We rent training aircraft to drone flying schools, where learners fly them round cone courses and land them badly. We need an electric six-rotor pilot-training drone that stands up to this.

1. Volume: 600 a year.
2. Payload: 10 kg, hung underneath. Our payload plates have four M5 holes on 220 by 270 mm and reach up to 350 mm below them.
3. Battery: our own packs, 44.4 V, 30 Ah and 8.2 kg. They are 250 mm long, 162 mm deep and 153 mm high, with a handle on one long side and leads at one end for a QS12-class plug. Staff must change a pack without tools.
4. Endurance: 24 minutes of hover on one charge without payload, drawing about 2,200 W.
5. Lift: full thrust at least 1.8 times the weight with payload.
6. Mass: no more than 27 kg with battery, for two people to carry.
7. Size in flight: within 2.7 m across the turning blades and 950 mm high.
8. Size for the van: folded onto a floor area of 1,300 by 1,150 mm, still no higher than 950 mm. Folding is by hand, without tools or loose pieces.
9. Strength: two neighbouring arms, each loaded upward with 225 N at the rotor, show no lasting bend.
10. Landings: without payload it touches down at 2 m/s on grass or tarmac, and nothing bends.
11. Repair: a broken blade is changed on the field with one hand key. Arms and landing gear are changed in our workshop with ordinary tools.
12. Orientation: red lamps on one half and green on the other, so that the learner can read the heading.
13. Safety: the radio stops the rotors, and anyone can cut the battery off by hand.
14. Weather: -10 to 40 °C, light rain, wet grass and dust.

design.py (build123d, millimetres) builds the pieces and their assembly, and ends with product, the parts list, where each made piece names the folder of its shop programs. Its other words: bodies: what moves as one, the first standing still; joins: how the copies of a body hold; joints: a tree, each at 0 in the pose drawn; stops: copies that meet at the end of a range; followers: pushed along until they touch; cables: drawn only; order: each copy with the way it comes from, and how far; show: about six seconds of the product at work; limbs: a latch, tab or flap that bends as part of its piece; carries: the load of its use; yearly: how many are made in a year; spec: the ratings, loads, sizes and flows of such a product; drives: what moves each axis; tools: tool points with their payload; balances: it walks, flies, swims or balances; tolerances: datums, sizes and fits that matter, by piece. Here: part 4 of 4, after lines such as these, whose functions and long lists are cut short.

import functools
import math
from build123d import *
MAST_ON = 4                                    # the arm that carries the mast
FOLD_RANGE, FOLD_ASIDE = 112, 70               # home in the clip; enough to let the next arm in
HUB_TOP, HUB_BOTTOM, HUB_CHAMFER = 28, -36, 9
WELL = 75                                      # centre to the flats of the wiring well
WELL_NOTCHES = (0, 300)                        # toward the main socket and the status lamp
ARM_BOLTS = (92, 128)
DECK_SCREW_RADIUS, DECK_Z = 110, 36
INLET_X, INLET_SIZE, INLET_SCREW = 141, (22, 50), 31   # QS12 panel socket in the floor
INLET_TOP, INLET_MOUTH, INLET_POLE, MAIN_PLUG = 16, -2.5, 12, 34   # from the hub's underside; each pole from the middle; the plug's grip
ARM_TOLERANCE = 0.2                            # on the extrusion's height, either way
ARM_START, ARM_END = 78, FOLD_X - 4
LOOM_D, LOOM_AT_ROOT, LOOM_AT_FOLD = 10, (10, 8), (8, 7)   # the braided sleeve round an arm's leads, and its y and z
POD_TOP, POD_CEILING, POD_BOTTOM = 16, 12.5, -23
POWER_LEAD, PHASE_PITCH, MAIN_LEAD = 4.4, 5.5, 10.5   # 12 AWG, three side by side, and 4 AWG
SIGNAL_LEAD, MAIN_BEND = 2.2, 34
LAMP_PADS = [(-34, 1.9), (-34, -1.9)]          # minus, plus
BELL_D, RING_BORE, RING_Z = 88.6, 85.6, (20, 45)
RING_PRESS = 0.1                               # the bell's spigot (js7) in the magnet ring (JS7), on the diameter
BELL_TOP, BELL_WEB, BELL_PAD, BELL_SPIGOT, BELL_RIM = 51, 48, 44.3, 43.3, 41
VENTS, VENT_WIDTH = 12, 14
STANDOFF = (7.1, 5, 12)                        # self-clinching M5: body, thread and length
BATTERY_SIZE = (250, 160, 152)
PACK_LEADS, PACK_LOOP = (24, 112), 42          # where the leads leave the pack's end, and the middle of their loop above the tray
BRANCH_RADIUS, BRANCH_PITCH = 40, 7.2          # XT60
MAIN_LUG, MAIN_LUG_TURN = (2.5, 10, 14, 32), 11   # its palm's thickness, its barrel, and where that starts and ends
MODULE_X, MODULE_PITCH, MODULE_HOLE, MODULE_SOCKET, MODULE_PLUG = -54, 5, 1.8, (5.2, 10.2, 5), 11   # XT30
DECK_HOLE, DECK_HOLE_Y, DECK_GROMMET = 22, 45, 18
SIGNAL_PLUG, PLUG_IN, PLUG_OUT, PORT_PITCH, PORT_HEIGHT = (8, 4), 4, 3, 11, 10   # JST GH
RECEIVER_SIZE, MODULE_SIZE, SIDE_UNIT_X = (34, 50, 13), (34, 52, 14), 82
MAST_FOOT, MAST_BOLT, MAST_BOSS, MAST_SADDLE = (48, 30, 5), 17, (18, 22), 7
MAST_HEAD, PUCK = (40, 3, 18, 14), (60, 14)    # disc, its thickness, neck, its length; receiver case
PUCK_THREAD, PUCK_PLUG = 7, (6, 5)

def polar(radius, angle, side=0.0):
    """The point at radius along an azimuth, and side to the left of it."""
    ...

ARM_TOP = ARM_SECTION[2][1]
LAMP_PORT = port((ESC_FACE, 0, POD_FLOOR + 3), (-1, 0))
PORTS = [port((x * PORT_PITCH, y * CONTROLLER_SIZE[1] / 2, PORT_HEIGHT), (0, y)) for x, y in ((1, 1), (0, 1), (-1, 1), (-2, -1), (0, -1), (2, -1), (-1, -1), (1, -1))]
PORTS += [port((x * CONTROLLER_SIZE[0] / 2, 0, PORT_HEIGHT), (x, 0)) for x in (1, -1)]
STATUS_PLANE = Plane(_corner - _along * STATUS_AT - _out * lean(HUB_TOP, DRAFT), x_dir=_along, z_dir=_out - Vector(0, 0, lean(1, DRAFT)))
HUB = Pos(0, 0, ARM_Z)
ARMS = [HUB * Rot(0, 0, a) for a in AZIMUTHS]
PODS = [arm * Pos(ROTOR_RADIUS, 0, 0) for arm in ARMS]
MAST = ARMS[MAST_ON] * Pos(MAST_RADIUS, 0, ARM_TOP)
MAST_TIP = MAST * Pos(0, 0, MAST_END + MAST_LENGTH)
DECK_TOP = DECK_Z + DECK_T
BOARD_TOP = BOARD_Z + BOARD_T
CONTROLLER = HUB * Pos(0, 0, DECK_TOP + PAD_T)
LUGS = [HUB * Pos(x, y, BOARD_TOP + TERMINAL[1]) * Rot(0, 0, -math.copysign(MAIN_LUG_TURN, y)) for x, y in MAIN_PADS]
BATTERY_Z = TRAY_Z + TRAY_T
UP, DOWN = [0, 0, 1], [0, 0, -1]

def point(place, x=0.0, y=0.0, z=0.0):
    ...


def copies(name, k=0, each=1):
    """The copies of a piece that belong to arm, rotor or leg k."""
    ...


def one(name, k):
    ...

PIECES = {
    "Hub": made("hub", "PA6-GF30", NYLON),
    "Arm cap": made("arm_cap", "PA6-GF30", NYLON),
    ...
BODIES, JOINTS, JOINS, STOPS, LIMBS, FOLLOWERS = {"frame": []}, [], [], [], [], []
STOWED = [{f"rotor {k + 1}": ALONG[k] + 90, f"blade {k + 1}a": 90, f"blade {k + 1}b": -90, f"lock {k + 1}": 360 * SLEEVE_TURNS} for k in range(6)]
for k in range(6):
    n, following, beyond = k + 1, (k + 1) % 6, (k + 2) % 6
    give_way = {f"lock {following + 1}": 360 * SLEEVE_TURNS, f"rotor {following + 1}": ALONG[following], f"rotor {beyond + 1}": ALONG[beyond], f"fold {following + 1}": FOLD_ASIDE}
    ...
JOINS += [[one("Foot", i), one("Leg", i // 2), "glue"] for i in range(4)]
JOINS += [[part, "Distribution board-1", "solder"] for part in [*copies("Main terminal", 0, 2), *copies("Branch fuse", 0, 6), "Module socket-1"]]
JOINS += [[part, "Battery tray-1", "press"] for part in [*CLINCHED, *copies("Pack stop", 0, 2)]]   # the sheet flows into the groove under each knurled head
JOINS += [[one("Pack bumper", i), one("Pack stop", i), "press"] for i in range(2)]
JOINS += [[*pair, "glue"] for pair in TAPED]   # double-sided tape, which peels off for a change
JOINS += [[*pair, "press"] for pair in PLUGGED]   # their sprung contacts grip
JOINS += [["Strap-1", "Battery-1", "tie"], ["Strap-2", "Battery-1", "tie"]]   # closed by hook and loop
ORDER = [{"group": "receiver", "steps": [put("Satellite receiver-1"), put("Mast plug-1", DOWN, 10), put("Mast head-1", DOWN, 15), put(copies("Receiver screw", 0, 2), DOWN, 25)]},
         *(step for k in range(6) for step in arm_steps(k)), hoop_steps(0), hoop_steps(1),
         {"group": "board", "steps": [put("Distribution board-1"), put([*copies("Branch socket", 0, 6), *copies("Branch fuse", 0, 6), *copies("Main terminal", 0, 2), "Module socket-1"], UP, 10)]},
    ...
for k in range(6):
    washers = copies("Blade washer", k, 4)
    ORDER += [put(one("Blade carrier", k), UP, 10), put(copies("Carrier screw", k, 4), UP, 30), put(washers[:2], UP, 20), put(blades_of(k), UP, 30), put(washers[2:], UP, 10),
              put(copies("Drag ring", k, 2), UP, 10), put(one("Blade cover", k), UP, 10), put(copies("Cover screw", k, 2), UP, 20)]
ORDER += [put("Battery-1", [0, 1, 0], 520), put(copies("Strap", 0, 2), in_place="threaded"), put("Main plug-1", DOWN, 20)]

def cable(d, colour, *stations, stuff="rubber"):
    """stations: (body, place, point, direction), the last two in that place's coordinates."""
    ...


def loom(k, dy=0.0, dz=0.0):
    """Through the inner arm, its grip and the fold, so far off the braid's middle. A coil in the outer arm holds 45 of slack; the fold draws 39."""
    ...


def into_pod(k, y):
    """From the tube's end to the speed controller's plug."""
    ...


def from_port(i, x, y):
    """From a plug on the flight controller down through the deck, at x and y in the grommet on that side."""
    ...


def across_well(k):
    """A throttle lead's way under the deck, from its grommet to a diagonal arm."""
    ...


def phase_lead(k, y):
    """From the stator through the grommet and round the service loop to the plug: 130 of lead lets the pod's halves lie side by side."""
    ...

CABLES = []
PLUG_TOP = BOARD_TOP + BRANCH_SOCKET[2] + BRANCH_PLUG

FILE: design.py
THROUGH_DECK = [(5, 0), (0, 0), (-5, 0), (-6, 3), (0, -1), (6, 3)]
for k in range(6):
    outer, arm, pod = f"arm {k + 1}", ARMS[k], PODS[k]
    CABLES.append(cable(LOOM_D, "black", *loom(k), stuff="fabric"))
    for colour, side in (("red", 1), ("black", -1)):
        CABLES.append(cable(POWER_LEAD, colour, ("frame", arm, (BRANCH_RADIUS, side * BRANCH_PITCH / 2, PLUG_TOP), UP), ("frame", arm, (BRANCH_RADIUS + 14, 4.5 + side * 3, PLUG_TOP + 15), (1, 0.3, 0)),
                            *loom(k, side * POWER_LEAD / 2, 0.6), *into_pod(k, side * BRANCH_PITCH / 2)))
    CABLES.append(cable(SIGNAL_LEAD, "white", *from_port(k, *THROUGH_DECK[k]), *across_well(k), *loom(k, 0, -2.9), *into_pod(k, 0)))
    CABLES += [phase_lead(k, y) for y in (-PHASE_PITCH, 0, PHASE_PITCH)]
    for colour, (x, y) in zip(("black", "red"), LAMP_PADS):
        CABLES.append(cable(1.2, colour, (outer, pod * LAMP_PORT, (math.copysign(0.8, y), 0, PLUG_OUT), UP), (outer, pod, (x, -y, POD_BOTTOM), DOWN)))
for colour, outside, side, lug in (("black", "#e2571e", -1, LUGS[0]), ("red", "red", 1, LUGS[1])):
    pack, inlet = Pos(BATTERY_SIZE[0] / 2, side * PACK_LEADS[0], BATTERY_Z), HUB * Pos(INLET_X, side * INLET_POLE, HUB_BOTTOM)
    CABLES += [cable(MAIN_LEAD, outside, ("frame", pack, (0, 0, PACK_LEADS[1]), (1, 0, 0)), ("frame", pack, (MAIN_BEND, 0, PACK_LEADS[1] - MAIN_BEND), DOWN), ("frame", pack, (MAIN_BEND, 0, PACK_LOOP), DOWN),
                     ("frame", pack, (2 * MAIN_BEND, 0, PACK_LOOP - MAIN_BEND), (1, 0, 0)), ("frame", pack, (3 * MAIN_BEND, 0, PACK_LOOP), UP),
                     ("frame", inlet, (43, side * 2, -88), (-1, -0.1 * side, 0.2)), ("frame", inlet, (0, 0, INLET_MOUTH - MAIN_PLUG), UP)),
               cable(MAIN_LEAD, colour, ("frame", inlet, (0, 0, INLET_TOP), UP), ("frame", inlet, (-MAIN_BEND, -4 * side, INLET_TOP + MAIN_BEND), (-1, -0.12 * side, 0)),
                     ("frame", HUB, (WELL, side * 5.5, 9), (-1, 0, -0.28)), ("frame", HUB, (BRANCH_RADIUS, side * 5.3, -1), (-1, 0, -0.22)), ("frame", lug, (MAIN_LUG[3], 0, MAIN_LUG[1] / 2 + 0.2), (-1, 0, 0)))]
for colour, side in (("black", -1), ("red", 1)):
    CABLES.append(cable(1.8, colour, ("frame", HUB, (MODULE_X, side * MODULE_PITCH / 2, BOARD_TOP + MODULE_SOCKET[2] + MODULE_PLUG), UP), ("frame", HUB, (-30, 28 + 1.5 * side, 26), (1, 1, 0)),
                        ("frame", HUB, (-2, DECK_HOLE_Y + 5 + side, DECK_Z), UP), ("frame", HUB, (-12, DECK_HOLE_Y + 5 + side, DECK_TOP + 7), (-1, 0, 0)),
                        ("frame", HUB, (-60, DECK_HOLE_Y + 5 + side, DECK_TOP + 7), (-1, 0, 0)), ("frame", HUB, (-SIDE_UNIT_X - 2 * side, MODULE_SIZE[1] / 2, DECK_TOP + 7), (0, -1, 0))))
STATUS_NOTCH = HUB * Rot(0, 0, WELL_NOTCHES[1])
CABLES += [
    cable(3, "black", *from_port(6, -4, -1), ("frame", ARMS[MAST_ON], (60, -10, 2), (0.6, -0.1, -1)), *(("frame", ARMS[MAST_ON], (x, -9, -9), (1, 0, 0)) for x in (ARM_START + 4, 150)),
          ("frame", MAST, (-MAST_BOLT, -6, -ARM_TOP - 4), (1, 0.15, 0.4)), ("frame", MAST, (0, 0, -5), UP), ("frame", MAST_TIP, (0, 0, MAST_HEAD[1] - PUCK_PLUG[1]), UP)),
    cable(SIGNAL_LEAD, "black", *from_port(7, 4, -1), ("frame", STATUS_NOTCH, (50, -8, 22), (1, 1, -0.1)), ("frame", STATUS_NOTCH, (WELL, 4, 16), (1, 0, -0.2)),
          ("frame", STATUS_NOTCH, (WELL + 30, 4, 10), (1, 0.1, -0.2)), ("frame", HUB * STATUS_PLANE.location, (0, 0, -8), UP), ("frame", HUB * STATUS_PLANE.location, (0, 0, 0), UP)),
    cable(SIGNAL_LEAD, "white", ("frame", CONTROLLER * PORTS[8], (0, 0, PLUG_OUT), UP), ("frame", HUB, (SIDE_UNIT_X - RECEIVER_SIZE[0] / 2, 0, DECK_TOP + 9), (1, 0, 0))),
    cable(3, "black", ("frame", CONTROLLER * PORTS[9], (0, 0, PLUG_OUT), UP), ("frame", HUB, (MODULE_SIZE[0] / 2 - SIDE_UNIT_X, 0, DECK_TOP + 9), (-1, 0, 0)))]

SPIN = {f"rotor {k + 1}": STOWED[k][f"rotor {k + 1}"] + (-1080 if k % 2 else 1080) for k in range(6)}

product = {
    "name": "Six-rotor pilot-training drone",
    "yearly": 600,
    "pieces": PIECES,
    "bodies": BODIES,
    "joins": JOINS,
    "joints": JOINTS,
    "stops": STOPS,
    "limbs": LIMBS,
    "followers": FOLLOWERS,
    "drives": [{"joint": f"rotor {k + 1}", "by": [one("Stator", k), one("Magnet ring", k)], "rated": 2.0, "peak": 5.5, "speed": 24000, "brake": False} for k in range(6)],
    "tools": [{"on": "Battery tray-1", "at": [0, 0, BATTERY_Z - STANDOFF[2]], "payload_kg": 10}],   # the middle of the four payload posts
    "carries": [{"on": copies("Payload post", 0, 4), "newtons": 98}],
    "tolerances": {**{arm: {"datums": [[sum(ARM_BOLTS) / 2, 0, -ARM_TOP]], "features": [{"at": [sum(ARM_BOLTS) / 2, 0, ARM_TOP], "place": ARM_TOLERANCE}]} for arm in ("Inner arm", "Mast arm")},
                   "Bell": {"features": [{"at": [*polar((RING_BORE + RING_PRESS) / 2, 180 / VENTS), (BELL_SPIGOT + RING_Z[1]) / 2], "size": "js7"}]}},
    "balances": True,
    "cables": CABLES,
    "order": ORDER,
    "show": [{"light": True, "seconds": 0.3}, {"move": SPIN, "seconds": 2.6, "steady": True},
             {"move": {name: value for arm in STOWED for name, value in arm.items() if not name.startswith("rotor")}, "seconds": 1.3},
             {"move": {f"fold {k + 1}": FOLD_RANGE for k in range(6)}, "seconds": 1.6}],
    "spec": {"grams": 22000,
             "volts": 44.4, "watts": 2200, "run_hours": 0.4,
             "loads": [{"on": one("Pod top", k), "newtons": 225, "way": UP, "at": point(PODS[k], 0, 0, POD_TOP)} for k in (0, 1)]},
}
